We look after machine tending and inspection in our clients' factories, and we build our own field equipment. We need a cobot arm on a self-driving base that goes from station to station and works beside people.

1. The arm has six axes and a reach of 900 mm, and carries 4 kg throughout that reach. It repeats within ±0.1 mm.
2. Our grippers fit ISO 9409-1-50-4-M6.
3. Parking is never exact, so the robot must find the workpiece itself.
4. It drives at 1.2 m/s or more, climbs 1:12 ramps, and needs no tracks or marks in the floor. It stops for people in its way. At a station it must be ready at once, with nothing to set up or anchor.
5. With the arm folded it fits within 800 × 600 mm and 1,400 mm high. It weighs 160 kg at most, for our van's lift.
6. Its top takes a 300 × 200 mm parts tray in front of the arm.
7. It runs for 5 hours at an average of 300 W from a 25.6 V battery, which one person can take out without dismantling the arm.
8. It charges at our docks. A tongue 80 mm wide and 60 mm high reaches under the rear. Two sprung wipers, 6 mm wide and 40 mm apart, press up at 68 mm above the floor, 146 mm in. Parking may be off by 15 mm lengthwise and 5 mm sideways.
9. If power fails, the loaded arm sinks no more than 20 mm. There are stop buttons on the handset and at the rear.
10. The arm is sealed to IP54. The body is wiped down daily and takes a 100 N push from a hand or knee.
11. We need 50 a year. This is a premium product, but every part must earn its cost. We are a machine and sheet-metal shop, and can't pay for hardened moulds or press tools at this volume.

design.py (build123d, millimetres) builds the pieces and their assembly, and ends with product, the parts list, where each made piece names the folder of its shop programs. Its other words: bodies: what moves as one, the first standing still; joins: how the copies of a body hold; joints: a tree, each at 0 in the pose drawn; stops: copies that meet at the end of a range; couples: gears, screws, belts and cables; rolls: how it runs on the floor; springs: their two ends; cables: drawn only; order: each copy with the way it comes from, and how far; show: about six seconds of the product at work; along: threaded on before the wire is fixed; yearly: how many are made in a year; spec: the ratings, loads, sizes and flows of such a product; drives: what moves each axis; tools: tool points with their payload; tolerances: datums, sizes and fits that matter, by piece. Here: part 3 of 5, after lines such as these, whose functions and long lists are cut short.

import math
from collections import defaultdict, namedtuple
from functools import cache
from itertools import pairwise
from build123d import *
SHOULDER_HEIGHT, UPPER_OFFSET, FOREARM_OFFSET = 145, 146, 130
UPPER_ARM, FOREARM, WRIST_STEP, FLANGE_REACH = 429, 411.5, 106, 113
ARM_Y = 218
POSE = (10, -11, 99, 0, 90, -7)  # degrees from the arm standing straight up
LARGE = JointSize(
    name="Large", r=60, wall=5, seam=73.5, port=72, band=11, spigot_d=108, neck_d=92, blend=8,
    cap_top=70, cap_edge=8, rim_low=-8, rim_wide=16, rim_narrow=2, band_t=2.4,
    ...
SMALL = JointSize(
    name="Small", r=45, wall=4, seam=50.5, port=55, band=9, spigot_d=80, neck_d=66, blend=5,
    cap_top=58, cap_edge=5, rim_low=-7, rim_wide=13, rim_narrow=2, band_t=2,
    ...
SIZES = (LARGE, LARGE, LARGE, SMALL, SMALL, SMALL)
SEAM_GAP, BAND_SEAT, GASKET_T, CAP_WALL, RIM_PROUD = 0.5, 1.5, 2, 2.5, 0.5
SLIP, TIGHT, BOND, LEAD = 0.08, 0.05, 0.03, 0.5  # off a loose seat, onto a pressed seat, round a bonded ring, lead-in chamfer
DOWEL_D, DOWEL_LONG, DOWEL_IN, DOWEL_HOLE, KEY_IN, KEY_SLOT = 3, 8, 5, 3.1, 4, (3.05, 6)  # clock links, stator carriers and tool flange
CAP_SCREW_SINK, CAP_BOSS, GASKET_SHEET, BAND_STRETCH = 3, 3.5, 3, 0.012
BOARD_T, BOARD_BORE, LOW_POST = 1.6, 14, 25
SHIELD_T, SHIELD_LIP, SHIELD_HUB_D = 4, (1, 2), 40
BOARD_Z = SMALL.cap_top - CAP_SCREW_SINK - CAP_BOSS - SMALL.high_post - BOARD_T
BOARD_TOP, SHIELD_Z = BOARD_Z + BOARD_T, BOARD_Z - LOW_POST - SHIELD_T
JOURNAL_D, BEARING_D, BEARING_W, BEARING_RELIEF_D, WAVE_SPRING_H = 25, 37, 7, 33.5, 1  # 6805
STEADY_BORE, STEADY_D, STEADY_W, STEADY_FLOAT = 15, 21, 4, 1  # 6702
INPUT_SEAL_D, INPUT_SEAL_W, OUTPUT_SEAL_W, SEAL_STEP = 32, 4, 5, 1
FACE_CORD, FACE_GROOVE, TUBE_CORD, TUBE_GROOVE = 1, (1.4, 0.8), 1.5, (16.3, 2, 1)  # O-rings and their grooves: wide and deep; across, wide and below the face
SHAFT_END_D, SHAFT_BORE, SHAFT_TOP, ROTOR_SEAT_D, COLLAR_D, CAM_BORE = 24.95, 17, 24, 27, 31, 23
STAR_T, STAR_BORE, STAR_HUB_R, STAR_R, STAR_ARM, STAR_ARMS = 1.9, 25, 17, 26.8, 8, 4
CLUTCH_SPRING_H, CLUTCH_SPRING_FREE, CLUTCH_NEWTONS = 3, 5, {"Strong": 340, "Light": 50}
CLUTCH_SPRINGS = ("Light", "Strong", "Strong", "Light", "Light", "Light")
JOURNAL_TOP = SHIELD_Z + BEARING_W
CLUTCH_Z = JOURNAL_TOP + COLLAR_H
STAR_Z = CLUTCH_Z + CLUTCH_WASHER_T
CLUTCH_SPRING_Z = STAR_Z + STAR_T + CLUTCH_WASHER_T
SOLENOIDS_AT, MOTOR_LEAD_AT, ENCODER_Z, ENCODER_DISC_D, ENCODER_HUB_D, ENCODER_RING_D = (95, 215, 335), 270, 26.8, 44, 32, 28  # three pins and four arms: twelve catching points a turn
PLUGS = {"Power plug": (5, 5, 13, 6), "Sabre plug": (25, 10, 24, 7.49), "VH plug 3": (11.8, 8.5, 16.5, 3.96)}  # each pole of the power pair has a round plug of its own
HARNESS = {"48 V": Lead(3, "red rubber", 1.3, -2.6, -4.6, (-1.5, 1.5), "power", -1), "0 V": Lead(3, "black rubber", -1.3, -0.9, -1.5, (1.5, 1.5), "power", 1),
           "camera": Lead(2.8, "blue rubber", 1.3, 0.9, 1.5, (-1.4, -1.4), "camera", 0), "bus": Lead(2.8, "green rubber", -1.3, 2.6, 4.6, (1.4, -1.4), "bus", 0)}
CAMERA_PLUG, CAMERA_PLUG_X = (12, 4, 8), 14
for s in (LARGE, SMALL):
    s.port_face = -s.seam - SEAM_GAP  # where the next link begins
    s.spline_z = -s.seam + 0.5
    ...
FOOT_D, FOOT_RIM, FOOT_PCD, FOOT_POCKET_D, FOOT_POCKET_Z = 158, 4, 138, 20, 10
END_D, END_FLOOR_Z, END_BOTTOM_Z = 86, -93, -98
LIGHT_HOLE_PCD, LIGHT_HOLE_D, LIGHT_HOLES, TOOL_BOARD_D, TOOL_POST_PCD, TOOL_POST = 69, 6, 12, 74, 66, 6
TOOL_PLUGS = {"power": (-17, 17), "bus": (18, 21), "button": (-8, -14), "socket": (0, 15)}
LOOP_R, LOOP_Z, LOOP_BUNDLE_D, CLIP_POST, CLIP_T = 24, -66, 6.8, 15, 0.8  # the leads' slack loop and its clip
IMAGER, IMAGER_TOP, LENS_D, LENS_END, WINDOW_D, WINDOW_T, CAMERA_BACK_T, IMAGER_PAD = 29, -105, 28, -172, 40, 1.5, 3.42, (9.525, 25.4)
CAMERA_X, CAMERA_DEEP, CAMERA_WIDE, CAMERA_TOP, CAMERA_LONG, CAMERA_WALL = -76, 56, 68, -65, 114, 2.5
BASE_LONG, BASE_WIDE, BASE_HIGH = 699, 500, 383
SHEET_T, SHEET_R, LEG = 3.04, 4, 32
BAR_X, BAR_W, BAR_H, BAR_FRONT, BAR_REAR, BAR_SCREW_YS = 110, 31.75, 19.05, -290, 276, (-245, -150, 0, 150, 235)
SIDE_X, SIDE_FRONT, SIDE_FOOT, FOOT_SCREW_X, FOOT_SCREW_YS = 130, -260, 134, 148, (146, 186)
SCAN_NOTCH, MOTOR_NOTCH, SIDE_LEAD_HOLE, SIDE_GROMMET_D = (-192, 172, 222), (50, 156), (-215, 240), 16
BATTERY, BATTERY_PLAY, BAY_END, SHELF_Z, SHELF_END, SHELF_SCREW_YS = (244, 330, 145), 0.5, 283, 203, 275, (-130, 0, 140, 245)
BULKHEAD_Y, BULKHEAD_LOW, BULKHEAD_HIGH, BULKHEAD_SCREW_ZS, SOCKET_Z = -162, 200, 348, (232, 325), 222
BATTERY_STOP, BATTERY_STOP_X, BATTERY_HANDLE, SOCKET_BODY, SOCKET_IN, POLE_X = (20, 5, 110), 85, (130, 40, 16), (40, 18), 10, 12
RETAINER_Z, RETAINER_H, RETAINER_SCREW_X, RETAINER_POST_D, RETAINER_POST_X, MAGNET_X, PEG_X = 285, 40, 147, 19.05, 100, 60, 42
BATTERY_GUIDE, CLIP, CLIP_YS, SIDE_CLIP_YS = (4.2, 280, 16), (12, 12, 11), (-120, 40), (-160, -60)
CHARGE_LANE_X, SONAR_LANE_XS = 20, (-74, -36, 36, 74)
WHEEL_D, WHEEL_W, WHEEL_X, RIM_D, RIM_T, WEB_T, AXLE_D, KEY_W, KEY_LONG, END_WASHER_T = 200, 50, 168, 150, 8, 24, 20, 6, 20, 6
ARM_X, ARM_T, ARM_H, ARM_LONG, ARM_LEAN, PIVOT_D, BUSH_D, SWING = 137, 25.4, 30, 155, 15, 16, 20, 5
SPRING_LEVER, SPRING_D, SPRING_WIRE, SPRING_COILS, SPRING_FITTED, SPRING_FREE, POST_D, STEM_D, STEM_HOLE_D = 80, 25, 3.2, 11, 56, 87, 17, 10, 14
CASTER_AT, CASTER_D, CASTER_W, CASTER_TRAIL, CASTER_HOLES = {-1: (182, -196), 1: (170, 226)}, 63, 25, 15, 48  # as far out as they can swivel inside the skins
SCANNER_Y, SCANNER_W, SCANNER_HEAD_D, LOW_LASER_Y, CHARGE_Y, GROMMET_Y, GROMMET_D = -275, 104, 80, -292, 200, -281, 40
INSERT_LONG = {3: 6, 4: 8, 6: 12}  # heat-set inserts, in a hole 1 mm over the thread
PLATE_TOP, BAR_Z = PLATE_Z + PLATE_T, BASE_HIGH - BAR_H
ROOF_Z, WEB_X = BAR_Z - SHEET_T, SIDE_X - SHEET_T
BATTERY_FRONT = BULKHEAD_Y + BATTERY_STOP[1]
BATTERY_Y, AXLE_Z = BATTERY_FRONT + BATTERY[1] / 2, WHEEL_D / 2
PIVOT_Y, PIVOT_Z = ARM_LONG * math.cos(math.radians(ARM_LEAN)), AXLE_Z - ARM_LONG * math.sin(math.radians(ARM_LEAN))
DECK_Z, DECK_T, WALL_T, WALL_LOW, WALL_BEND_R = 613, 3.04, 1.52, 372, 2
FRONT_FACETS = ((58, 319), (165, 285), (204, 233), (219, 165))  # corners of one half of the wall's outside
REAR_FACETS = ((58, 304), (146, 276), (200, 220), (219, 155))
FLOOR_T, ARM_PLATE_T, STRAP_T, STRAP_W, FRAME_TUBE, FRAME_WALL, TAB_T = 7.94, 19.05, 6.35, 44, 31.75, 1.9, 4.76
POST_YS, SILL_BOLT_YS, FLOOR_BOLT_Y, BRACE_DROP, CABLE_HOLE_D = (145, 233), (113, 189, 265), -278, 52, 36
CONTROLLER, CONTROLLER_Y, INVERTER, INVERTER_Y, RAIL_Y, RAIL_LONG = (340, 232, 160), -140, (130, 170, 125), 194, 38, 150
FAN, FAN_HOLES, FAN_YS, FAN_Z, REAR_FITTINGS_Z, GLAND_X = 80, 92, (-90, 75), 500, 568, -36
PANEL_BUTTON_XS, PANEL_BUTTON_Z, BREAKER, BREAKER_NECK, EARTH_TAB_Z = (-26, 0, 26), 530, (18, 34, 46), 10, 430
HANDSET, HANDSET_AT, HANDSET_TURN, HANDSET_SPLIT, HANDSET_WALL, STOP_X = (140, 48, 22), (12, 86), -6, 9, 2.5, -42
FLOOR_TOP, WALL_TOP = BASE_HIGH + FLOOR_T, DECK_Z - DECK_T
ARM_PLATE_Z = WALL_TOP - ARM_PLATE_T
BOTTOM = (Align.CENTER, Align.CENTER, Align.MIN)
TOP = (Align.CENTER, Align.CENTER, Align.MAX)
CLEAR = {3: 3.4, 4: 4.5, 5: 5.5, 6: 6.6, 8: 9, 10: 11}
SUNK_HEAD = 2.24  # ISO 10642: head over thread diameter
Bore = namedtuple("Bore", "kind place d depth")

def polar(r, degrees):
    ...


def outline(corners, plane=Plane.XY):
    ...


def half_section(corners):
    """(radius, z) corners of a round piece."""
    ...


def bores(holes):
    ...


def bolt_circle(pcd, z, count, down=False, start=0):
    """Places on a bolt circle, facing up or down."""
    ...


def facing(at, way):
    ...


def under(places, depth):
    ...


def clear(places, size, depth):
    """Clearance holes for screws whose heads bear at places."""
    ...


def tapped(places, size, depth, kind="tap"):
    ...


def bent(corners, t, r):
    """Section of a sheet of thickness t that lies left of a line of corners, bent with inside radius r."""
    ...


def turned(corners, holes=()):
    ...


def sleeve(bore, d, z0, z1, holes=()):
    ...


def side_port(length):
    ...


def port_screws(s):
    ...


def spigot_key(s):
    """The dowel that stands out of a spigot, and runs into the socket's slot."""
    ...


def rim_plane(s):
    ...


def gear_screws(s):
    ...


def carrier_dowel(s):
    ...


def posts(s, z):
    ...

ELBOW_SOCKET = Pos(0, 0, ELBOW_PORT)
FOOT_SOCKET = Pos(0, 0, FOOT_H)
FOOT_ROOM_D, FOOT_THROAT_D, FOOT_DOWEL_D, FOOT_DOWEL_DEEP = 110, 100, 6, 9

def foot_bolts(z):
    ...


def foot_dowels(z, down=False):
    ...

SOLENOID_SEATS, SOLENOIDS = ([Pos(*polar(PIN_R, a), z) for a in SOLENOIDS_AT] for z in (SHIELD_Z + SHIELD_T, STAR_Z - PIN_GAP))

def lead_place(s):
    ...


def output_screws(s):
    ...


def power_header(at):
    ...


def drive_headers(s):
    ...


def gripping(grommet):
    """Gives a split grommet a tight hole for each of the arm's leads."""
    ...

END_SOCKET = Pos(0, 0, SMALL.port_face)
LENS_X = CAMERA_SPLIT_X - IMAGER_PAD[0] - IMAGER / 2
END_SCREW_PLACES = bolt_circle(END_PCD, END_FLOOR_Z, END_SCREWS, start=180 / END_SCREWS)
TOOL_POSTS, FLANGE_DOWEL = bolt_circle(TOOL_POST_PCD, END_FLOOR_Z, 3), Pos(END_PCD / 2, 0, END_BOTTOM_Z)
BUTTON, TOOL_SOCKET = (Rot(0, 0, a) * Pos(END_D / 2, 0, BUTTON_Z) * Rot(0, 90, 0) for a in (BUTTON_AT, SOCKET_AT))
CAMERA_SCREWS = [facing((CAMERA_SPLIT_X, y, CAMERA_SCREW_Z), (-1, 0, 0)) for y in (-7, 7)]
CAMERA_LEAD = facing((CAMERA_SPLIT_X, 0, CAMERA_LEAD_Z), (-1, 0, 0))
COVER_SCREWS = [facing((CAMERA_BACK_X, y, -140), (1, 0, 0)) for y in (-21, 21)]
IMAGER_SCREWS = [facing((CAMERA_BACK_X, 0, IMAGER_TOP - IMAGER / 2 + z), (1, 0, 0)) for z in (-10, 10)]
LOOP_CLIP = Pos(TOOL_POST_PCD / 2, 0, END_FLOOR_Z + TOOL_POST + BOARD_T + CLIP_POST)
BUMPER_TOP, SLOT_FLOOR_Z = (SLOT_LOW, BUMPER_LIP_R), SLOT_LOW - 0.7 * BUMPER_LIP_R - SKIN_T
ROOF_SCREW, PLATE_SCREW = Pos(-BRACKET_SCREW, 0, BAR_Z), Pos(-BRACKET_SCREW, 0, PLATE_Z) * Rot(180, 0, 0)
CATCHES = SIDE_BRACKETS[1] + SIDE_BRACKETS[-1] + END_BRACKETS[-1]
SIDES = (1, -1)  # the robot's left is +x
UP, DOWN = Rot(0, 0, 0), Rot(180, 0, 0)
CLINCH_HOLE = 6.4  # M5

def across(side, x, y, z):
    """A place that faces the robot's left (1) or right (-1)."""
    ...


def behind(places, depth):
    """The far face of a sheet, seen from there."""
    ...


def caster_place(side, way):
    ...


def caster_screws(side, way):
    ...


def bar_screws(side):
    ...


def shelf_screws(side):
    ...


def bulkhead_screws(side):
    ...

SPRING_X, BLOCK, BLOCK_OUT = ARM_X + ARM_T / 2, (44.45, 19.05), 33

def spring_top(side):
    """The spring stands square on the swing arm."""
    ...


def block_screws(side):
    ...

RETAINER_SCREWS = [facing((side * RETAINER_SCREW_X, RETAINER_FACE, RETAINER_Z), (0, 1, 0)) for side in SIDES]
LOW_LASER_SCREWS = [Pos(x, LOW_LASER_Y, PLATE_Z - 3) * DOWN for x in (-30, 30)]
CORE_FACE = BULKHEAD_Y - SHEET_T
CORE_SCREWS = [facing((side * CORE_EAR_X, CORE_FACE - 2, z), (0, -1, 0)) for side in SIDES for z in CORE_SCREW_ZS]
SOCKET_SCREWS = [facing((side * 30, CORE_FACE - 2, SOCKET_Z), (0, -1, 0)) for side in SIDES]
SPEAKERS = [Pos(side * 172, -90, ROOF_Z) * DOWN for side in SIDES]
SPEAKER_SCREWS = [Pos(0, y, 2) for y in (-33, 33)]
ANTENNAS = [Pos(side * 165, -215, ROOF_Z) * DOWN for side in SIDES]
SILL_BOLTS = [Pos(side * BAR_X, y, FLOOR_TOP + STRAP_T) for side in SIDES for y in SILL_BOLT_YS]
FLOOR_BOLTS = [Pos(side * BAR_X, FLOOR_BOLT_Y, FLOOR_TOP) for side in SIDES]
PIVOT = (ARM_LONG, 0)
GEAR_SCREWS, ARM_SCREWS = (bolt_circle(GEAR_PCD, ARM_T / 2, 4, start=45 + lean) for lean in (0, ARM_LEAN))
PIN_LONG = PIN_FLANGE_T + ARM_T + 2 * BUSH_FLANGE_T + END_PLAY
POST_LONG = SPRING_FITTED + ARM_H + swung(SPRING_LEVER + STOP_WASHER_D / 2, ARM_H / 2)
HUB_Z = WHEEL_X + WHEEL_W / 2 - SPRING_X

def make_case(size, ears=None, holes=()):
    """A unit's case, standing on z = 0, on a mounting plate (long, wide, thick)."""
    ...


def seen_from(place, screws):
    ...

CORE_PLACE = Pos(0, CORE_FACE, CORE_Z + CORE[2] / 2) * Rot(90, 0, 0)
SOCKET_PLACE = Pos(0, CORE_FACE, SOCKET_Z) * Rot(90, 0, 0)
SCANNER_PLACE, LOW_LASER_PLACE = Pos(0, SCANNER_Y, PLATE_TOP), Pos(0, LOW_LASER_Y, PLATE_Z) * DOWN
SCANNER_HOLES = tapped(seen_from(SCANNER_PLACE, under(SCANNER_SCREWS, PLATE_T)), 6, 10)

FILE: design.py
def make_battery():
    """The socket's nose enters its front. With the handle ahead it stands too far out for the retainer to go on."""
    with BuildPart() as battery:
        add(make_case(BATTERY))
        with BuildSketch(Plane.XY.offset(BATTERY[2] / 2)):
            with Locations((0, BATTERY[1] / 2)):
                RectangleRounded(BATTERY_HANDLE[0], 2 * BATTERY_HANDLE[1], 16)
                RectangleRounded(BATTERY_HANDLE[0] - 20, 2 * BATTERY_HANDLE[1] - 20, 6, mode=Mode.SUBTRACT)
        extrude(amount=BATTERY_HANDLE[2] / 2, both=True)
        with Locations((0, -BATTERY[1] / 2, SOCKET_Z - SHELF_Z)):
            Box(SOCKET_BODY[0] + 3, 2 * (SOCKET_IN + 1), SOCKET_BODY[1] + 3, mode=Mode.SUBTRACT)
    return battery.part


def make_battery_socket():
    with BuildPart() as socket:
        add(make_case((*SOCKET_BODY, 12), (76, SOCKET_BODY[1] + 6, 2), clear(seen_from(SOCKET_PLACE, SOCKET_SCREWS), 5, 2)))
        Box(*SOCKET_BODY, BATTERY_FRONT + SOCKET_IN - CORE_FACE, align=TOP)
        with GridLocations(2 * POLE_X, 0, 2, 1):
            Cylinder(3.75, 50, mode=Mode.SUBTRACT)
        Cylinder(2.25, 50, mode=Mode.SUBTRACT)
    return socket.part


def make_scanner():
    body = SLOT_FLOOR_Z - 4 - PLATE_TOP
    with BuildPart() as scanner:
        add(make_case((SCANNER_W, SCANNER_W, body), holes=SCANNER_HOLES))
        with Locations((0, 0, body)):
            Cone(SCANNER_HEAD_D / 2 - 6, SCANNER_HEAD_D / 2, SCAN_NOTCH[2] - PLATE_TOP - body, align=BOTTOM)
    return scanner.part


def make_low_laser():
    with BuildPart() as laser:
        add(make_case((44, 44, 18), (72, 44, 3), clear(seen_from(LOW_LASER_PLACE, LOW_LASER_SCREWS), 5, 3)))
        Cylinder(20, 44, align=BOTTOM)
    return laser.part


def make_speaker():
    with BuildPart() as speaker:
        with BuildSketch():
            SlotOverall(76, 16, rotation=90)
        extrude(amount=2)
        add(turned([(0, 0), (27, 0), (27, 22), (24, 22), (8, 14), (0, 14)]))
        add(bores(clear(SPEAKER_SCREWS, 3, 2)), mode=Mode.SUBTRACT)
    return speaker.part


LANE_Z = SHELF_Z - SHEET_T - CLIP[2] / 2
CLIPS = [Pos(x, y, LANE_Z) for x in (-CHARGE_LANE_X, CHARGE_LANE_X, *SONAR_LANE_XS) for y in CLIP_YS]


def make_cable_clip():
    with BuildPart() as clip:
        Box(*CLIP)
        Cylinder(2.6, CLIP[1], rotation=(90, 0, 0), mode=Mode.SUBTRACT)
        Box(2.4, CLIP[1], CLIP[2], align=TOP, mode=Mode.SUBTRACT)
    return clip.part


def make_push_grommet():
    """Pushed into a sheet that lies on z = 0, until its barb springs out behind it."""
    r = SIDE_GROMMET_D / 2
    return turned([(r - 2.5, -3), (r - 0.5, -3), (r + 0.6, 0), (r, 0), (r, SHEET_T), (r + 3, SHEET_T), (r + 3, SHEET_T + 2), (r - 2.5, SHEET_T + 2)])


# ================================================================ cabinet
WALL_CORNERS = [(x, -y) for x, y in FRONT_FACETS] + list(REAR_FACETS[::-1])
WALL_CORNERS += [(-x, y) for x, y in WALL_CORNERS[::-1]]  # anticlockwise, from the front facet's left end
WALL_SCREW_SPOTS = ((2, 12), (3, 22), (3, -22), (5, -12))  # facet, and how far along it from its start or end
TAB_SPOTS = ((3, 34), (3, -18), (1, 32), (5, 37), (0, 18))
FRONT_TAB_SPOTS = ((-1, 18), (-1, -18))
REAR_SCREW_SPOT, REAR_SCREW_X = (6, -14), 44  # on both sides of both rear creases, into the floor and the arm plate
TAB, TAB_SCREW_IN, SEAM_STRIP_T, SEAM_STRIP_LEG = (24, 22), 14, 3.04, 20


def cabinet_plan(inset=0):
    with BuildSketch() as plan:
        add(outline(WALL_CORNERS))
        if inset:
            offset(amount=-inset, kind=Kind.INTERSECTION)
        fillet(plan.vertices(), max(WALL_BEND_R + WALL_T - inset, 8 * bool(inset)))
    return plan.sketch


def on_wall(side, facet, along, z):
    """A place on the outside of the wall's left (1) or right (-1) half."""
    a, b = Vector(WALL_CORNERS[facet]), Vector(WALL_CORNERS[facet + 1])
    way = (b - a).normalized()
    spot = (a if along > 0 else b) + way * along
    return Plane(origin=(side * spot.X, spot.Y, z), x_dir=(0, 0, 1), z_dir=(side * way.Y, -way.X, 0)).location


def rear_screws(side, z):
    return [on_wall(side, *REAR_SCREW_SPOT, z)] + [facing((x, REAR_WALL_Y, z), (0, 1, 0)) for x in (-REAR_SCREW_X, REAR_SCREW_X) if side < 0]


def floor_screws(side):
    z = BASE_HIGH + FLOOR_T / 2
    return [on_wall(side, *spot, z) for spot in WALL_SCREW_SPOTS] + rear_screws(side, z)


def plate_screws(side):
    return rear_screws(side, ARM_PLATE_Z + ARM_PLATE_T / 2)


def wall_screws(side):
    return floor_screws(side) + plate_screws(side)


def tabs(side):
    """The left half has two more, on the front facet."""
    spots = TAB_SPOTS + FRONT_TAB_SPOTS * (side > 0)
    return [on_wall(side, *spot, WALL_TOP) * Pos(0, 0, -WALL_T) * Rot(0, 90, 0) for spot in spots]


def earth_tab(side):
    return on_wall(side, 3, 160, EARTH_TAB_Z) * Pos(0, 0, -WALL_T) * Rot(0, 90, 0)


REAR_WALL_Y = REAR_FACETS[0][1]
PANEL_BUTTONS = [facing((x, REAR_WALL_Y, PANEL_BUTTON_Z), (0, 1, 0)) for x in PANEL_BUTTON_XS]  # on, off, release the wheels' brakes
REAR_STOP, REAR_GLAND = (facing((x, REAR_WALL_Y, REAR_FITTINGS_Z), (0, 1, 0)) for x in (-GLAND_X / 2, GLAND_X))
FANS = [across(-1, FRONT_FACETS[-1][0], y, FAN_Z) for y in FAN_YS]
BREAKER_PLACE = across(-1, FRONT_FACETS[-1][0], sum(FAN_YS) / 2, FAN_Z)  # worked from outside
FAN_SCREWS = [Pos(u, v, 4) for u in (-FAN_HOLES / 2, FAN_HOLES / 2) for v in (-FAN_HOLES / 2, FAN_HOLES / 2)]
DECK_SCREWS = [tab * Pos(TAB_SCREW_IN, 0, DECK_T) for side in SIDES for tab in tabs(side)]


def make_wall(side):
    """The left half takes the front facet and the right half the rear one, so both seams lie in creases."""
    count = len(WALL_CORNERS) // 2
    line = [Vector(c) for c in (WALL_CORNERS[-1:] + WALL_CORNERS[:count] if side > 0 else WALL_CORNERS[count - 1:])]
    for end, near in ((0, 1), (-1, -2)):
        line[end] += (line[near] - line[end]).normalized() * 0.6
    with BuildPart() as wall:
        extrude(Pos(0, 0, WALL_LOW) * bent(line, WALL_T, WALL_BEND_R), WALL_TOP - WALL_LOW, dir=(0, 0, 1))
        add(bores(clear(wall_screws(side), 4, WALL_T)), mode=Mode.SUBTRACT)
        if side < 0:
            with Locations(*FANS):
                Box(FAN + 1, FAN + 1, 4 * WALL_T, mode=Mode.SUBTRACT)
            add(bores([Bore("drill", fan * p, 3.2, WALL_T) for fan in FANS for p in under(FAN_SCREWS, 4)]
                      + [Bore("drill", REAR_STOP, 16.2, WALL_T), *[Bore("drill", p, 12.2, WALL_T) for p in (REAR_GLAND, BREAKER_PLACE, *PANEL_BUTTONS)]]), mode=Mode.SUBTRACT)
    return wall.part


CREASE = math.degrees(math.atan2(FRONT_FACETS[0][1] - FRONT_FACETS[1][1], FRONT_FACETS[1][0] - FRONT_FACETS[0][0]))
SEAM_STRIP_LONG = ARM_PLATE_Z - FLOOR_TOP - 2


def seam_place(side):
    """The inside of the crease where a half's side facets end: the left half's at the rear, the right half's in front."""
    x, y = (REAR_FACETS if side > 0 else FRONT_FACETS)[0]
    return Rot(0, 0, 90 + 90 * side) * Pos(-x + WALL_T * math.tan(math.radians(CREASE / 2)), WALL_T - y, FLOOR_TOP + 1)


def make_seam_strip():
    """Welded behind one half's edge, it stiffens that edge and backs the other half's."""
    with BuildPart() as strip:
        extrude(bent([polar(SEAM_STRIP_LEG, 180 - CREASE), (0, 0), (SEAM_STRIP_LEG, 0)], SEAM_STRIP_T, SHEET_R), SEAM_STRIP_LONG, dir=(0, 0, 1))
    return strip.part


TAB_HOLES = tapped([Pos(TAB_SCREW_IN, 0, 0)], 4, TAB_T)


def make_deck_tab():
    with BuildPart() as tab:
        with BuildSketch() as blank:
            Rectangle(TAB[1], TAB[0], align=(Align.MIN, Align.CENTER))
            fillet(blank.vertices().group_by(Axis.X)[-1], 5)
        extrude(amount=-TAB_T)
        add(bores(TAB_HOLES), mode=Mode.SUBTRACT)
    return tab.part


ARM_SEAT = Pos(0, ARM_Y, DECK_Z)
HARNESS_SEAT = ARM_SEAT * Rot(0, 0, -90)
ARM_BOLTS, ARM_DOWELS = [ARM_SEAT * p for p in foot_bolts(0)], [ARM_SEAT * p for p in foot_dowels(0)]
DECK_HOLES = [Bore("sunk", p, 4, DECK_T) for p in DECK_SCREWS] + clear(ARM_BOLTS, 10, DECK_T) + clear(ARM_DOWELS, 6, DECK_T)


def make_deck():
    with BuildPart() as deck:
        with BuildSketch(Plane.XY.offset(WALL_TOP)):
            add(cabinet_plan())
            with Locations((0, ARM_Y)):
                Circle(CABLE_HOLE_D / 2 + 4, mode=Mode.SUBTRACT)
        extrude(amount=DECK_T)
        add(bores(DECK_HOLES), mode=Mode.SUBTRACT)
    return deck.part


EAR_T, RAIL_W, RAIL_H, RAIL_T = 2, 35, 7.5, 1  # EN 60715 top-hat rail
CONTROLLER_PLACE, INVERTER_PLACE, RAIL_PLACE = (Pos(0, y, FLOOR_TOP) for y in (CONTROLLER_Y, INVERTER_Y, RAIL_Y))
CONTROLLER_SCREWS = [Pos(u * (CONTROLLER[0] / 2 + 10), v * (CONTROLLER[1] / 2 - 16), EAR_T) for u in SIDES for v in SIDES]
INVERTER_SCREWS = [Pos(u * (INVERTER[0] / 2 + 9), v * (INVERTER[1] / 2 - 15), EAR_T) for u in SIDES for v in SIDES]
RAIL_SCREWS = [Pos(u * (RAIL_LONG / 2 - 10), 0, RAIL_T) for u in SIDES]

# Earth lugs, with their tails along x: on the floor for inverter, arm plate and both walls; under the arm plate; on the walls' tabs
FLOOR_LUGS = [Pos(x, y, FLOOR_TOP) * Rot(0, 0, a) for x, y, a in ((-40, 100, 0), (-62, 100, 180), (200, -70, 90), (-200, -70, 90))]
PLATE_LUG = Pos(-78, 125, ARM_PLATE_Z) * Rot(0, 0, -90) * DOWN
WALL_LUGS = [Pos((earth_tab(side) * Pos(TAB_SCREW_IN, 0, 0)).position) * Rot(0, 0, -90) for side in SIDES]
LUG_T, LUG_LONG = 1, 14.5
FLOOR_HOLES = (clear(under(SILL_BOLTS, STRAP_T) + FLOOR_BOLTS, 8, FLOOR_T) + tapped(under(floor_screws(1) + floor_screws(-1), WALL_T), 4, 10, "blind")
               + tapped([CONTROLLER_PLACE * p for p in under(CONTROLLER_SCREWS, EAR_T)] + [INVERTER_PLACE * p for p in under(INVERTER_SCREWS, EAR_T)]
                        + [RAIL_PLACE * p for p in under(RAIL_SCREWS, RAIL_T)] + FLOOR_LUGS, 5, FLOOR_T))


def make_cabinet_floor():
    """Of steel: it ties the arm's frame to the load bars, and keeps the weight low."""
    with BuildPart() as floor:
        with BuildSketch(Plane.XY.offset(BASE_HIGH)):
            add(cabinet_plan(WALL_T))
            with Locations((0, GROMMET_Y)):
                Circle(GROMMET_D / 2, mode=Mode.SUBTRACT)
        extrude(amount=FLOOR_T)
        add(bores(FLOOR_HOLES), mode=Mode.SUBTRACT)
    return floor.part


POST_H = ARM_PLATE_Z - FLOOR_TOP - 2 * STRAP_T
BRACE_LONG = 2 * BAR_X - FRAME_TUBE
HEAD_BOLTS = [Pos(side * BAR_X, y, ARM_PLATE_Z - STRAP_T) * DOWN for side in SIDES for y in SILL_BOLT_YS]
VENT_D = 8  # lets the tubes breathe when they are welded and coated


def make_frame_tube(long):
    with BuildPart() as tube:
        with BuildSketch():
            RectangleRounded(FRAME_TUBE, FRAME_TUBE, 2 * FRAME_WALL)
            RectangleRounded(FRAME_TUBE - 2 * FRAME_WALL, FRAME_TUBE - 2 * FRAME_WALL, FRAME_WALL, mode=Mode.SUBTRACT)
        extrude(amount=long)
    return tube.part


STRAP_ENDS = (SILL_BOLT_YS[0] - 10, SILL_BOLT_YS[-1] + 10)


def make_frame_strap():
    with BuildPart() as strap:
        with BuildSketch():
            with Locations((0, sum(STRAP_ENDS) / 2)):
                RectangleRounded(STRAP_W, STRAP_ENDS[1] - STRAP_ENDS[0], 10)
            for d, spots in ((CLEAR[8], SILL_BOLT_YS), (VENT_D, POST_YS)):
                with Locations(*[(0, y) for y in spots]):
                    Circle(d / 2, mode=Mode.SUBTRACT)
        extrude(amount=STRAP_T)
    return strap.part


ARM_PLATE_HOLES = (tapped(under(ARM_BOLTS, DECK_T), 10, ARM_PLATE_T) + [Bore("ream", p, FOOT_DOWEL_D, 13.5) for p in under(ARM_DOWELS, DECK_T)]
                   + tapped(under(HEAD_BOLTS, STRAP_T), 8, ARM_PLATE_T) + tapped([PLATE_LUG], 5, 10, "blind")
                   + tapped(under(plate_screws(1) + plate_screws(-1), WALL_T), 4, 10, "blind"))


def make_arm_plate():
    """Its rear edge follows the wall, and holds that wall's top."""
    half, front = BAR_X + STRAP_W / 2, STRAP_ENDS[0] - 2
    with BuildPart() as plate:
        with BuildSketch(Plane.XY.offset(ARM_PLATE_Z)):
            add(outline([(half, front, 10), (half, REAR_WALL_Y), (-half, REAR_WALL_Y), (-half, front, 10)]))
            add(cabinet_plan(WALL_T), mode=Mode.INTERSECT)
            with Locations((0, ARM_Y)):
                Circle(CABLE_HOLE_D / 2, mode=Mode.SUBTRACT)
        extrude(amount=ARM_PLATE_T)
        add(bores(ARM_PLATE_HOLES), mode=Mode.SUBTRACT)
    return plate.part


def make_cabinet_unit(size, screws):
    return make_case(size, (2 * screws[0].position.X + 14, size[1] - 16, EAR_T), clear(screws, 5, EAR_T))


def make_lug(size):
    with BuildPart() as lug:
        Cylinder(size, LUG_T, align=BOTTOM)
        Box(LUG_LONG, 5, LUG_T, align=(Align.MIN, Align.CENTER, Align.MIN))
        Hole(size / 2 + 0.2)
    return lug.part


def make_harness_grommet():
    """Grips the arm's leads where they pass through the arm plate."""
    r = CABLE_HOLE_D / 2 + 0.4
    return gripping(turned([(0, -12), (r, -12, 1), (r, 0), (r + 2.5, 0), (r + 2.5, 2), (0, 2)]))


def make_rail():
    half = [(13.5, 0), (13.5, RAIL_H - RAIL_T), (RAIL_W / 2, RAIL_H - RAIL_T), (RAIL_W / 2, RAIL_H), (13.5 - RAIL_T, RAIL_H), (13.5 - RAIL_T, RAIL_T)]
    with BuildPart() as rail:
        extrude(outline(half + [(-y, z) for y, z in half[::-1]], Plane.YZ), RAIL_LONG / 2, both=True)
        add(bores(clear(RAIL_SCREWS, 5, RAIL_T)), mode=Mode.SUBTRACT)
    return rail.part


def make_rail_unit(wide, deep, high):
    """Switchgear that clips over the rail's lips."""
    half = [(0, RAIL_H), (RAIL_W / 2, RAIL_H), (RAIL_W / 2, RAIL_H - RAIL_T), (RAIL_W / 2 - 0.7, RAIL_H - RAIL_T), (RAIL_W / 2 + 1, 3), (deep / 2, 3), (deep / 2, high, 4), (0, high)]
    with BuildPart() as unit:
        extrude(outline(half[1:-1] + [(-y, *rest) for y, *rest in half[-2:0:-1]], Plane.YZ), wide / 2, both=True)
    return unit.part


def make_breaker():
    """Its neck goes out through the wall, which lies under z = 0."""
    with BuildPart() as breaker:
        with Locations((0, 0, -WALL_T)):
            Box(BREAKER[1], BREAKER[0], BREAKER[2], align=TOP)
        add(turned([(0, -WALL_T), (6, -WALL_T), (6, BREAKER_NECK, LEAD), (3.5, BREAKER_NECK), (3.5, BREAKER_NECK + 7, LEAD), (0, BREAKER_NECK + 7)]))
    return breaker.part


def make_fan():
    """Filter fan: its louvred frame lies outside the wall."""
    with BuildPart() as fan:
        with BuildSketch():
            RectangleRounded(FAN_HOLES + 14, FAN_HOLES + 14, 6)
        extrude(amount=4)
        Box(FAN, FAN, 27, align=TOP)
        Cylinder(FAN / 2 - 2, 27, align=TOP, mode=Mode.SUBTRACT)
        with GridLocations(10, 0, 7, 1):
            Box(6, FAN - 16, 8, mode=Mode.SUBTRACT)
        Cylinder(15, 25, align=TOP)
        add(bores(clear(FAN_SCREWS, 4, 4)), mode=Mode.SUBTRACT)
    return fan.part


# ================================================================ handset and stop buttons
HANDSET_FOOT_H = 3
HANDSET_PLACE = Pos(*HANDSET_AT, DECK_Z + HANDSET_FOOT_H) * Rot(0, 0, HANDSET_TURN)
HANDSET_FEET = [Pos(x, y, 0) for x in (-38, 36) for y in (-12, 12)]
HANDSET_SCREWS = [Pos(x, y, HANDSET_SPLIT - 4) * DOWN for x in (-16, 48) for y in (-17, 17)]
HANDSET_STOP, HANDSET_LEAD = Pos(STOP_X, 0, HANDSET[2]), facing((-HANDSET[0] / 2, 0, HANDSET_SPLIT), (-1, 0, 0))
KEYPAD, KEYPAD_X, STOP_THREAD, STOP_COLLAR_D, STOP_HEAD_D = (62, 28), 22, 16, 40, 32
BOOT_D, BOOT_NECK_D, BOOT_LONG = 13, 8, 22


def handset_body(wall=0):
    with BuildPart() as body:
        with BuildSketch(Plane.XY.offset(wall)):
            RectangleRounded(HANDSET[0] - 2 * wall, HANDSET[1] - 2 * wall, 19 - wall)
        extrude(amount=HANDSET[2] - 2 * wall)
        fillet(body.edges().filter_by(Axis.Z, reverse=True), 5 - wall)
    return body.part


def handset_shell(keep):
    with BuildPart() as shell:
        add(handset_body())
        add(handset_body(HANDSET_WALL), mode=Mode.SUBTRACT)
        with Locations(*[Pos(p.position.X, p.position.Y, 1) for p in HANDSET_SCREWS]):
            Cylinder(5, HANDSET[2] - 2.5, align=BOTTOM)
        with Locations(HANDSET_LEAD):
            Hole(BOOT_NECK_D / 2, 5)
        split(bisect_by=Plane.XY.offset(HANDSET_SPLIT), keep=keep)
    return shell.part


def make_handset_bottom():
    with BuildPart() as bottom:
        add(handset_shell(Keep.BOTTOM))
        with Locations(*under(HANDSET_SCREWS, 4 - HANDSET_SPLIT)):
            CounterBoreHole(CLEAR[3] / 2, 3.1, HANDSET_SPLIT - 4, HANDSET_SPLIT)
    return bottom.part


def make_handset_top():
    with BuildPart() as top:
        add(handset_shell(Keep.TOP))
        with Locations(*HANDSET_SCREWS):
            Hole(1.15, 14)
        with Locations(HANDSET_STOP):
            Hole(STOP_THREAD / 2 + 0.15, 4)
        with Locations((KEYPAD_X, 0, HANDSET[2])):
            Box(KEYPAD[0] + 0.6, KEYPAD[1] + 0.6, 1.2, mode=Mode.SUBTRACT)
            Hole(4, 4)  # for the keypad's tail
    return top.part


def make_keypad():
    with BuildPart() as keypad:
        Box(*KEYPAD, 0.6, align=BOTTOM)
        with GridLocations(15, 13, 4, 2):
            Cylinder(4.5, 1.1, align=BOTTOM)
    return keypad.part


def make_boot():
    return turned([(2.5, -HANDSET_WALL - 2), (5.5, -HANDSET_WALL - 2), (5.5, -HANDSET_WALL), (BOOT_NECK_D / 2, -HANDSET_WALL), (BOOT_NECK_D / 2, 0), (BOOT_D / 2, 0), (4, BOOT_LONG), (2.5, BOOT_LONG)])


def make_stop_body():
    return turned([(0, -16), (STOP_THREAD / 2, -16), (STOP_THREAD / 2, 0), (STOP_COLLAR_D / 2, 0), (STOP_COLLAR_D / 2, 5), (STOP_COLLAR_D / 2 - 4, 8), (6, 8), (6, 0), (0, 0)])


def make_stop_head():
    with BuildPart() as head:
        add(turned([(0, 0), (6, 0), (6, 11), (STOP_HEAD_D / 2, 11), (STOP_HEAD_D / 2, 21), (0, 21)]))
        fillet(head.edges().group_by(Axis.Z)[-1], 6)
    return head.part


def make_nut(thread, flats, high):
    with BuildPart() as nut:
        with BuildSketch():
            RegularPolygon(flats / 2, 6, major_radius=False)
            Circle(thread / 2, mode=Mode.SUBTRACT)
        extrude(amount=high)
    return nut.part


def make_gland():
    with BuildPart() as gland:
        add(make_nut(5, 15, 3.5))
        add(turned([(2.5, -8), (6, -8), (6, 5.5), (8.3, 5.5), (8.3, 17), (6, 22), (2.5, 22)]))
    return gland.part


# ================================================================ standard screws; those that go into metal get medium-strength thread locker
SCREW_HEADS = {"ISO4762": {3: (5.5, 3), 4: (7, 4), 5: (8.5, 5), 6: (10, 6), 8: (13, 8), 10: (16, 10)},
               "ISO7380": {3: (5.7, 1.65), 4: (7.6, 2.2), 5: (9.5, 2.75), 6: (10.5, 3.3)}, "TAPPING": {2.9: (5.5, 2.4), 4.2: (8, 3.4)}}


def make_screw(standard, d, long):
    """The origin lies on the face that bears on the work; for a countersunk screw, on top of its head."""
    r, tip = d / 2, (0.4 * d if standard == "TAPPING" else 0.1 * d)
    shank = [(0, -long), (r - tip, -long), (r, tip * (2 if standard == "TAPPING" else 1) - long)]
    if standard == "ISO10642":
        top, head = 0, [(r, r - SUNK_HEAD * r), (SUNK_HEAD * r, 0)]
    else:
        (wide, top) = SCREW_HEADS[standard][d]
        head = [(r, 0), (wide / 2, 0), *([(wide / 2, top, 0.1 * d)] if standard == "ISO4762" else [(wide / 2, 0.15 * top), (0.41 * wide, 0.6 * top), (0.24 * wide, top)])]
    with BuildPart() as screw:
        revolve(half_section([*shank, *head, (0, top)]), Axis.Z)
        with BuildSketch(Plane.XY.offset(top)):
            RegularPolygon(d * (0.4 if standard == "ISO4762" else 0.3), 6, major_radius=False)
        extrude(amount=-0.4 * d, mode=Mode.SUBTRACT)
    return screw.part


def make_insert(d):
    return sleeve(d, d + 1, -INSERT_LONG[d], 0)


def make_clinch_nut():
    return turned([(2.5, -0.9), (CLINCH_HOLE / 2, -0.9), (CLINCH_HOLE / 2, 0), (4.35, 0), (4.35, 2), (2.5, 2)])


# ================================================================ where each copy stands, and the step that puts it there
PLACES, BODIES, JOINS, SCREWS = defaultdict(list), defaultdict(list, base=[]), [], {}
SCREW_NAMES = {"ISO4762": "Cap screw M", "ISO7380": "Button screw M", "ISO10642": "Countersunk screw M", "TAPPING": "Tapping screw "}
HERE = Location()


def xyz(v):
    return [round(k, 4) + 0.0 for k in v]


def axis_of(place, sign=1):
    return xyz(Plane(place).z_dir * sign)


def put(name, places, body="base"):
    """Books copies of a piece on a body, and gives their names."""
    names = [f"{name}-{len(PLACES[name]) + k + 1}" for k in range(len(places))]
    PLACES[name] += places
    BODIES[body] += names
    return names


def one(name, place=HERE, body="base"):
    return put(name, [place], body)[0]


def join(how, first, *others):
    JOINS.extend([first, other, how] for other in others)


def step(names, way=None, travel=None):
    return {"put": [names] if isinstance(names, str) else names, **({"from": list(way), "travel": travel} if way else {})}


def group(name, steps):
    return {"group": name, "steps": steps}


def each(names, places, travel):
    """Steps that bring copies in along their own z, those of one direction together."""
    ways = defaultdict(list)
    for name, place in zip(names, places):
        ways[tuple(axis_of(place))].append(name)
    return [step(names, way, travel) for way, names in ways.items()]


def screw_in(standard, d, long, places, body="base"):
    name = f"{SCREW_NAMES[standard]}{d}x{long}"
    SCREWS[name] = {"bought": f"{standard} {'M' * (standard != 'TAPPING')}{d}x{long}"}
    return each(put(name, places, body), places, long + 3)


def screw_by(path, *screws):
    """Screws that are brought in round a corner."""
    return {"put": screw_in(*screws)[0]["put"], "path": path}


def clinch_in(sheet, places):
    nuts = put("Clinch nut M5", places)
    join("press", sheet, *nuts)
    return each(nuts, places, 5)


def set_in(holders, size, places, body="base"):
    """Heat-set inserts, one to each holder."""
    inserts = put(f"Insert M{size}", places, body)
    for holder, insert in zip(holders, inserts):
        join("press", holder, insert)  # melted in
    return each(inserts, places, INSERT_LONG[size] + 2)


def dowel_in(holder, place, body):
    dowel = one(f"Dowel {DOWEL_D}x{DOWEL_LONG}", place * Pos(0, 0, -DOWEL_IN), body)
    join("press", holder, dowel)
    return step(dowel, axis_of(place), DOWEL_LONG)


def plug_in(board, plugs, body):
    """Solders the headers of (name, place) pairs to a board."""
    poles = lambda name: [Pos(side * PLUGS[name][3] / 2, 0, 0) for side in SIDES] if name == "Power plug" else [HERE]
    names = [one(name, place * pole, body) for name, place in plugs for pole in poles(name)]
    join("solder", board, *names)
    return step(names, axis_of(plugs[0][1]), 10)


def copies(name, shape):
    return [place * shape for place in PLACES[name]]


# ---------------------------------------------------------------- the arm's frames, in the pose
NEXT_WRIST = Pos(0, 0, -WRIST_STEP) * Rot(0, 0, 180) * Rot(0, -90, 0)
F = [ARM_SEAT * Pos(0, 0, SHOULDER_HEIGHT) * Rot(0, 0, 180 + POSE[0])]
F.append(F[0] * side_port(UPPER_OFFSET) * Rot(0, 0, 180 - POSE[1]))
F.append(F[1] * Pos(UPPER_ARM, 0, 0) * Rot(0, 0, 180))
ELBOW = F[2] * Pos(0, 0, -FOREARM_OFFSET) * Rot(0, 0, 180 - POSE[2])
F.append(ELBOW * Pos(FOREARM, 0, 0) * Rot(0, 180, 0))
F.append(F[3] * Rot(0, 0, POSE[3]) * NEXT_WRIST)
F.append(F[4] * Rot(0, 0, -POSE[4]) * NEXT_WRIST)
TOOL = F[5] * Rot(0, 0, POSE[5])
PORTS = [f * side_port(s.port) for f, s in zip(F, SIZES)]
SOCKETS = [ARM_SEAT * FOOT_SOCKET, PORTS[0], ELBOW * ELBOW_SOCKET, PORTS[4], PORTS[5], TOOL * END_SOCKET]  # what each output flange enters
OUTPUTS = [socket * Pos(0, 0, -s.port_face) for socket, s in zip(SOCKETS, SIZES)]
JOINT_NAMES = ("base turn", "shoulder", "elbow", "wrist 1", "wrist 2", "wrist 3")
JOINT_SENSE = (1, -1, -1, 1, -1, 1)
LINKS = ("base", "shoulder link", "upper arm", "forearm", "wrist 1 link", "wrist 2 link", "tool end")
HOUSED = [LINKS[k + (k < 2)] for k in range(6)]  # the first two housings ride on the link that they move
DRIVEN = [LINKS[k + (k >= 2)] for k in range(6)]


def loop_z(s, high):
    """Where something so high crosses the board, under the cap."""
    return s.cap_top - CAP_WALL - high / 2 - 0.4


def build_joint(k):
    """One joint, closed but for its cap. Motor, brake and gear are built on the bench, and go into the housing as one."""
    s, f, out, name, size = SIZES[k], F[k], OUTPUTS[k], JOINT_NAMES[k], SIZES[k].name
    case, driven, spin, up, down = HOUSED[k], DRIVEN[k], f"{name} rotor", axis_of(f), axis_of(f, -1)
    at = lambda z: f * Pos(0, 0, z)
    housing, carrier, stator, shield = (one(f"{size} {piece}", f, case) for piece in ("housing", "stator carrier", "motor stator", "end shield"))
    shaft, rotor, cam = (one(f"{size} {piece}", f, spin) for piece in ("rotor shaft", "motor rotor", "wave generator"))
    flexspline, main_outer = (one(f"{size} {piece}", f, case) for piece in ("flexspline", "main bearing outer ring"))
    spline, main_inner, output, tube, liner = (one(f"{size} {piece}", out, driven) for piece in ("circular spline", "main bearing inner ring", "output flange", "cable tube", "tube liner"))
    seats = [at(s.floor_z - BEARING_W), at(SHIELD_Z)]
    inner, outer = put("Rotor bearing inner ring", seats, spin), put("Rotor bearing outer ring", seats, case)
    steady = [one("Tube bearing inner ring", at(SHAFT_TOP - STEADY_W), driven), one("Tube bearing outer ring", at(SHAFT_TOP - STEADY_W), spin)]
    input_seal, output_seal = one("Input seal", at(s.seal_z + INPUT_SEAL_W) * DOWN, case), one(f"{size} output seal", at(s.spline_z), case)
    solenoids = put("Brake solenoid", [f * p for p in SOLENOIDS], case)
    pins = [one("Brake pin", f * p, f"{name} brake pin {n}") for n, p in enumerate(SOLENOIDS, 1)]
    washers = put("Brake washer", [at(CLUTCH_Z), at(STAR_Z + STAR_T)], spin)
    star = one("Brake star", at(STAR_Z) * Rot(0, 0, SOLENOIDS_AT[0] + 45), f"{name} brake star")
    clutch = [one("Brake collar", f, spin), washers[0], star, washers[1], one(f"{CLUTCH_SPRINGS[k]} brake spring", at(CLUTCH_SPRING_Z), spin),
              one("Brake nut", at(CLUTCH_SPRING_Z + CLUTCH_SPRING_H), spin)]
    disc, clip, sunk = one("Motor encoder disc", f, spin), one("Edge clip", at(BOARD_Z) * Pos(s.board_d / 2, 0, 0), case), FACE_GROOVE[1] / 2
    hat_ring, spline_ring = one(f"{size} carrier O-ring", at(s.carrier_z + sunk), case), one(f"{size} flange O-ring", out * Pos(0, 0, s.spline_z - sunk), driven)
    tube_ring = one("Tube O-ring", out * Pos(0, 0, s.spline_z - TUBE_GROOVE[2] - TUBE_GROOVE[1] / 2), driven)
    magnets, bush, board = one("Output encoder ring", f, driven), one("Motor lead bush", f * lead_place(s), case), one(f"{size} drive board", at(BOARD_Z), case)
    join("press", shield, bush)
    join("glue", carrier, stator, outer[0])  # the bonded front bearing takes the gear's thrust
    join("glue", shaft, rotor, disc)
    join("glue", tube, magnets, steady[0])
    join("press", carrier, input_seal)
    join("press", shaft, *inner, cam)  # the press bears on the shaft's end, not on its bearings
    grommet = one("Board grommet", at(BOARD_Z), case)
    join("press", board, grommet)
    join("clamp", clip, board)
    join("press", output_seal, housing)
    low_posts, high_posts = ([f * p for p in posts(s, z)] for z in (SHIELD_Z + SHIELD_T, BOARD_TOP))
    plugs = [(plug, at(BOARD_TOP) * place) for plug, place in drive_headers(s)]
    return [
        group(f"{name} stator set", [step(carrier), step([inner[0], outer[0]], up, 50), step(stator, up, 45)]),
        group(f"{name} rotor set", [step(shaft), step(rotor, up, 60), step([inner[1], outer[1]], up, 30)]),
        group(f"{name} cartridge", [
            step(f"@{name} stator set"), step(f"@{name} rotor set", up, 90), step(input_seal, down, 40),
            step(one("Wave spring", at(JOURNAL_TOP), case), up, 20), step(shield, up, 30), step(bush, up, 20), step(put("Board post", low_posts, case), up, 20),
            step(hat_ring, down, 45), step([flexspline, cam, spline, main_inner, main_outer], down, 45), step(solenoids + pins, up, 30),
            *[step(piece, up, 25) for piece in clutch], step(disc, up, 15)]),
        group(f"{name} output set", [step(output), dowel_in(output, SOCKETS[k] * spigot_key(s), driven), step(spline_ring, up, 10), {"put": [tube_ring], "in_place": "opened"}]),  # folded in
        group(f"{name} tube set", [step(tube), step(steady, up, 15), step(magnets, up, 10), step(liner, up, 120)]),
        group(f"{name} board set", [step(board), plug_in(board, plugs, case), step(clip, axis_of(f * side_port(0)), 10),
                                    {"put": [grommet], "in_place": "opened"}]),  # folded in
        group(f"{name} joint", [
            step(housing), dowel_in(housing, f * carrier_dowel(s), case), step(f"@{name} cartridge", down, 110),
            *screw_in("ISO4762", s.screw, s.gear_screw, [f * p for p in gear_screws(s)], case), step(output_seal, down, 10), step(f"@{name} output set", down, 20),
            *screw_in("ISO4762", s.screw, s.output_screw, [out * p for p in output_screws(s)], driven), step(f"@{name} tube set", up, 150),
            step(one("Tube nut", out * Pos(0, 0, s.plate_z) * DOWN, driven), down, 10), step(f"@{name} board set", up, 40), step(put(f"{size} cap post", high_posts, case), up, 40)])]


def close_joint(k):
    s, f, case, up = SIZES[k], F[k], HOUSED[k], axis_of(F[k])
    gasket, plug = f * rim_plane(s).offset((GASKET_T - GASKET_SHEET) / 2).location, f * Pos(CAMERA_PLUG_X, HARNESS["camera"].lane, loop_z(s, CAMERA_PLUG[2]) - CAMERA_PLUG[2] / 2)
    cap, rim, lid = one(f"{s.name} cap", f, case), one(f"{s.name} cap rim", f, case), f"{JOINT_NAMES[k]} lid"
    join("glue", cap, rim)
    return [step(one("Camera lead plug", plug, case), up, 30), step(one(f"{s.name} cap gasket", gasket, case), up, 90),
            group(lid, [step(rim), step(cap, up, 90)]), step(f"@{lid}", up, 90), *screw_in("ISO4762", 3, 8, [f * p for p in posts(s, s.cap_top - CAP_SCREW_SINK)], case)]


def fix_port(s, port, colour, body):
    """Radial screws, and the band that is stretched over them."""
    band = one(f"{s.name} {colour} band", port * Pos(0, 0, 0.1 - s.band), body)
    return screw_in("ISO10642", s.screw, s.port_screw, [port * p for p in port_screws(s)], body) + [{"put": [band], "in_place": "opened"}]  # stretched on


def build_tool_end():
    body, up, down, front = LINKS[6], axis_of(TOOL), axis_of(TOOL, -1), axis_of(TOOL * CAMERA_LEAD)
    on = lambda places: [TOOL * p for p in places]
    here = lambda name, place=HERE: one(name, TOOL * place, body)
    cover, window = here("Camera cover"), here("Camera window", Pos(LENS_X, 0, CAMERA_TOP - CAMERA_LONG))
    imager, light = here("Camera module"), here("Camera ring light", Pos(LENS_X, 0, LENS_END))
    join("glue", cover, window)
    join("glue", imager, light)
    shell, back, bush, lamp_ring = here("End body"), here("Camera back"), here("Cable bush", CAMERA_LEAD), here("Light ring")
    join("glue", shell, lamp_ring)
    join("press", back, bush)
    board_z, tool_flange = END_FLOOR_Z + TOOL_POST, here("Tool flange")
    board, (plug, place) = here("Tool board", Pos(0, 0, board_z)), power_header(TOOL_PLUGS["power"])
    clip_post, *board_screws = bolt_circle(TOOL_POST_PCD, board_z + BOARD_T, 3)
    return [
        group("flange set", [step(tool_flange), dowel_in(tool_flange, TOOL * FLANGE_DOWEL, body)]),
        group("tool board set", [step(board), plug_in(board, [(plug, TOOL * Pos(0, 0, board_z + BOARD_T) * place)], body)]),
        group("camera set", [step(back), step(here("Camera pad"), front, 10), step(imager, front, 10), *screw_in("ISO10642", 3, 16, on(IMAGER_SCREWS), body), step(light, down, 10)]),
        group("camera lid", [step(cover), step(window, down, 5), *set_in([cover] * 2, 3, on(under(COVER_SCREWS, CAMERA_BACK_T)), body)]),
        group("end module", [
            step(shell), step(lamp_ring, down, 10), step("@flange set", down, 15), *screw_in("ISO4762", 4, 12, on(END_SCREW_PLACES), body),
            step(put("Tool board post", on(TOOL_POSTS), body), up, 50), step("@tool board set", up, 40),
            step(here("Clip post", clip_post), up, 40), step(here("Loop clip", LOOP_CLIP), up, 25),
            *screw_in("ISO4762", 3, 6, on(board_screws + under([LOOP_CLIP], -CLIP_T)), body),
            step(here("Teach button", BUTTON), axis_of(TOOL * BUTTON), 20), step(here("Tool socket", TOOL_SOCKET), axis_of(TOOL * TOOL_SOCKET), 20),
            step(here("Camera saddle"), front, 10), step("@camera set", front, 10), *screw_in("ISO7380", 4, 14, on(CAMERA_SCREWS), body), step(bush, front, 18),
            step("@camera lid", front, 60), *screw_in("ISO10642", 3, 10, on(COVER_SCREWS), body)])]


def build_arm():
    steps = [s for k in range(6) for s in build_joint(k)] + build_tool_end()
    upper, fore = one("Upper arm", F[1] * side_port(UPPER_ARM / 2), LINKS[2]), one("Forearm", ELBOW, LINKS[3])
    steps += [group("upper link", [step(upper), *[dowel_in(upper, PORTS[k] * spigot_key(LARGE), LINKS[2]) for k in (1, 2)]]),
              group("lower link", [step(fore), dowel_in(fore, PORTS[3] * spigot_key(SMALL), LINKS[3])])]
    onto = lambda name, port, sign=1: step(name, axis_of(port, sign), 20)
    chain = [
        step(f"@{JOINT_NAMES[0]} joint"), onto(f"@{JOINT_NAMES[1]} joint", PORTS[0]), *fix_port(LARGE, PORTS[0], "silver", LINKS[1]),
        onto("@upper link", PORTS[1]), *fix_port(LARGE, PORTS[1], "dark", LINKS[2]),
        onto(f"@{JOINT_NAMES[2]} joint", PORTS[2], -1), *fix_port(LARGE, PORTS[2], "dark", LINKS[2]),
        onto("@lower link", SOCKETS[2], -1), *fix_port(LARGE, SOCKETS[2], "silver", LINKS[3])]
    for k, colour in ((3, "dark"), (4, "silver"), (5, "silver")):
        chain += [onto(f"@{JOINT_NAMES[k]} joint", PORTS[k], -1), *fix_port(SMALL, PORTS[k], colour, LINKS[k])]
    chain += [onto("@end module", SOCKETS[5], -1), *fix_port(SMALL, SOCKETS[5], "dark", LINKS[6])]
    foot, dowels = one("Foot", ARM_SEAT), put("Dowel 6x24", under(ARM_DOWELS, DECK_T + 13))
    grommet = one("Harness grommet", HARNESS_SEAT * Pos(0, 0, -DECK_T))
    join("press", "Arm plate-1", grommet, *dowels)
    return steps + [group("arm", chain), step([grommet, *dowels], ABOVE, 25), step(foot, ABOVE, 15), *screw_in("ISO4762", 10, 30, [ARM_SEAT * p for p in foot_bolts(FOOT_POCKET_Z)]),
                    step("@arm", ABOVE, 20), *fix_port(LARGE, SOCKETS[0], "silver", "base"), *[s for k in range(6) for s in close_joint(k)]]


# ---------------------------------------------------------------- the base
ABOVE, BELOW, AHEAD, BEHIND = (0, 0, 1), (0, 0, -1), (0, -1, 0), (0, 1, 0)
HANDS = {1: "left", -1: "right"}
CASTERS = [(side, way) for way in (-1, 1) for side in SIDES]


def drive_frame(side, outward=1):
    return Plane(origin=(side * SPRING_X, 0, AXLE_Z), x_dir=(0, 1, 0), z_dir=(outward, 0, 0)).location


def build_frame():
    """Sides and bulkhead."""
    steps, right = [], (-1, 0, 0)
    for side, nut in zip(SIDES, RETAINER_SCREWS):
        web, block = one(f"{HANDS[side].title()} chassis side"), one("Spring block", spring_top(side) * Pos(side * (SIDE_X - SPRING_X), 0, 0) * Rot(0, 0, 90 - 90 * side))
        grommet = one("Side grommet", across(side, WEB_X, *SIDE_LEAD_HOLE))
        guide = one("Battery guide", Pos(side * WEB_X, BATTERY_Y, RETAINER_Z) * Rot(0, 0, 90 - 90 * side))
        clips = put("Cable clip", [Pos(side * (SIDE_X + CLIP[2] / 2), y, SIDE_LEAD_HOLE[1]) * Rot(0, -90 * side, 0) for y in SIDE_CLIP_YS])
        join("snap", grommet, web)
        join("glue", web, guide, *clips)
        steps.append(group(f"{HANDS[side]} side", [step(web), *clinch_in(web, behind([nut], 2 * SHEET_T)), step(block, (side, 0, 0), 10), *screw_in("ISO7380", 6, 16, block_screws(side)),
                                                   step([grommet, *clips], (side, 0, 0), 10), step(guide, (-side, 0, 0), 10)]))
    bulkhead, stops = one("Bulkhead"), put("Battery stop", [Pos(side * BATTERY_STOP_X, BULKHEAD_Y, SHELF_Z + BATTERY[2] / 2) for side in SIDES])
    join("glue", bulkhead, *stops)
    return steps + [
        group("core wall", [
            step(bulkhead), *clinch_in(bulkhead, behind(bulkhead_screws(1) + bulkhead_screws(-1), 2 * SHEET_T) + behind(CORE_SCREWS + SOCKET_SCREWS, SHEET_T + 2)),
            step(stops, BEHIND, 10), step(one("Battery socket", SOCKET_PLACE), AHEAD, 25), step(one("Core", CORE_PLACE), AHEAD, 10), *screw_in("ISO7380", 5, 8, CORE_SCREWS + SOCKET_SCREWS)]),
        step("@left side"), step("@core wall", right, 40), *screw_in("ISO7380", 5, 10, bulkhead_screws(1)),
        step("@right side", right, 40), *screw_in("ISO7380", 5, 10, bulkhead_screws(-1))]


def fit_shelf():
    shelf, clips, screws = one("Battery shelf"), put("Cable clip", CLIPS), shelf_screws(1) + shelf_screws(-1)
    join("glue", shelf, *clips)
    return [group("shelf", [step(shelf), *clinch_in(shelf, behind(screws, 2 * SHEET_T)), step(clips, BELOW, 30)]), step("@shelf", BEHIND, 460), *screw_in("ISO7380", 5, 10, screws)]

def fit_drive(side):
    hand, plane, out = HANDS[side], drive_frame(side) * Rot(0, 0, -ARM_LEAN), drive_frame(side, side)
    swings, turns, outward, inward = f"{hand} swing arm", f"{hand} wheel", (side, 0, 0), (-side, 0, 0)
    arm, motor, axle = one("Swing arm", plane, swings), one("Wheel gearmotor", out, swings), one("Wheel gearmotor shaft", out, turns)
    bushes = put("Pivot bush", [plane * Pos(*PIVOT, 0) * flip * Pos(0, 0, ARM_T / 2) for flip in (UP, DOWN)], swings)
    hub, tyre = (one(piece, out * Pos(0, 0, HUB_Z), turns) for piece in ("Wheel hub", "Tyre"))
    join("press", arm, *bushes)
    join("glue", hub, tyre)
    pivot, post = across(side, SIDE_X, PIVOT_Y, PIVOT_Z), spring_top(side)
    stop, end, along = post * Pos(0, 0, -POST_LONG) * DOWN, out * Pos(0, 0, HUB_Z + WEB_T / 2), axis_of(post, -1)
    return [
        group(f"{hand} drive", [step(arm), step(bushes[0], (1, 0, 0), 15), step(bushes[1], (-1, 0, 0), 15), step(one("Pivot pin", pivot), inward, 40),
                                step([motor, axle], inward, 75), *screw_in("ISO4762", 5, 35, [out * p for p in GEAR_SCREWS], swings)]),
        group(f"{hand} wheel set", [step(hub), step(tyre, outward, 55)]),
        step(one("Spring post", post), along, 10), *screw_in("ISO4762", 8, 30, [post * Pos(0, 0, BLOCK[1])]),
        step(one("Suspension spring", post * Pos(0, 0, -SPRING_FITTED)), along, 115), step(f"@{hand} drive", along, 110),
        step(one("Pivot washer", pivot * Pos(0, 0, PIN_LONG)), outward, 10), *screw_in("ISO4762", 10, 55, [pivot * Pos(0, 0, PIN_LONG + 2)]),
        step(one("Stop washer", stop), along, 10), *screw_in("ISO4762", 6, 12, [stop * Pos(0, 0, 1.6)]),
        step(one("Wheel key", out, turns), axis_of(out * Rot(0, 90, 0)), 10), step(f"@{hand} wheel set", outward, 45),
        step(one("Wheel washer", end, turns), outward, 20), *screw_in("ISO4762", 8, 20, [end * Pos(0, 0, END_WASHER_T)], turns)]


def caster_axle(side, way):
    return caster_place(side, way) * facing((0, CASTER_TRAIL, CASTER_D / 2), (1, 0, 0))


def fit_casters(way):
    steps = []
    for side in SIDES:
        n, at = CASTERS.index((side, way)) + 1, caster_place(side, way)
        parts = [one("Caster top", at), one("Caster fork", at, f"caster fork {n}"), one("Caster wheel", caster_axle(side, way), f"caster wheel {n}")]
        steps += [step(parts, BELOW, 10), *screw_in("ISO4762", 6, 12, caster_screws(side, way))]
    return steps


def fit_roof():
    plate, bars = one("Top plate"), put("Load bar", [Pos(side * BAR_X, 0, BAR_Z) for side in SIDES])
    hold_down = one("Battery hold-down", Pos(0, BATTERY_Y, ROOF_Z) * Rot(0, -90, 0))
    join("glue", plate, hold_down)
    return [
        group("roof", [step(plate), step([hold_down, *put("Speaker", SPEAKERS), *put("Skin striker", CATCHES)], BELOW, 10),
                       *screw_in("ISO4762", 3, 6, [at * p for at in SPEAKERS for p in SPEAKER_SCREWS]), *screw_in("ISO7380", 4, 10, [at * ROOF_SCREW for at in CATCHES]),
                       step(put("Antenna", ANTENNAS), BELOW, 15), step(put("Antenna nut", behind(ANTENNAS, SHEET_T)), ABOVE, 10),
                       {"put": [one("Top plate grommet", Pos(0, GROMMET_Y, ROOF_Z))], "in_place": "opened"}]),  # folded in
        step("@roof", ABOVE, 90), step(bars, ABOVE, 10), *screw_in("ISO7380", 6, 20, bar_screws(1) + bar_screws(-1))]
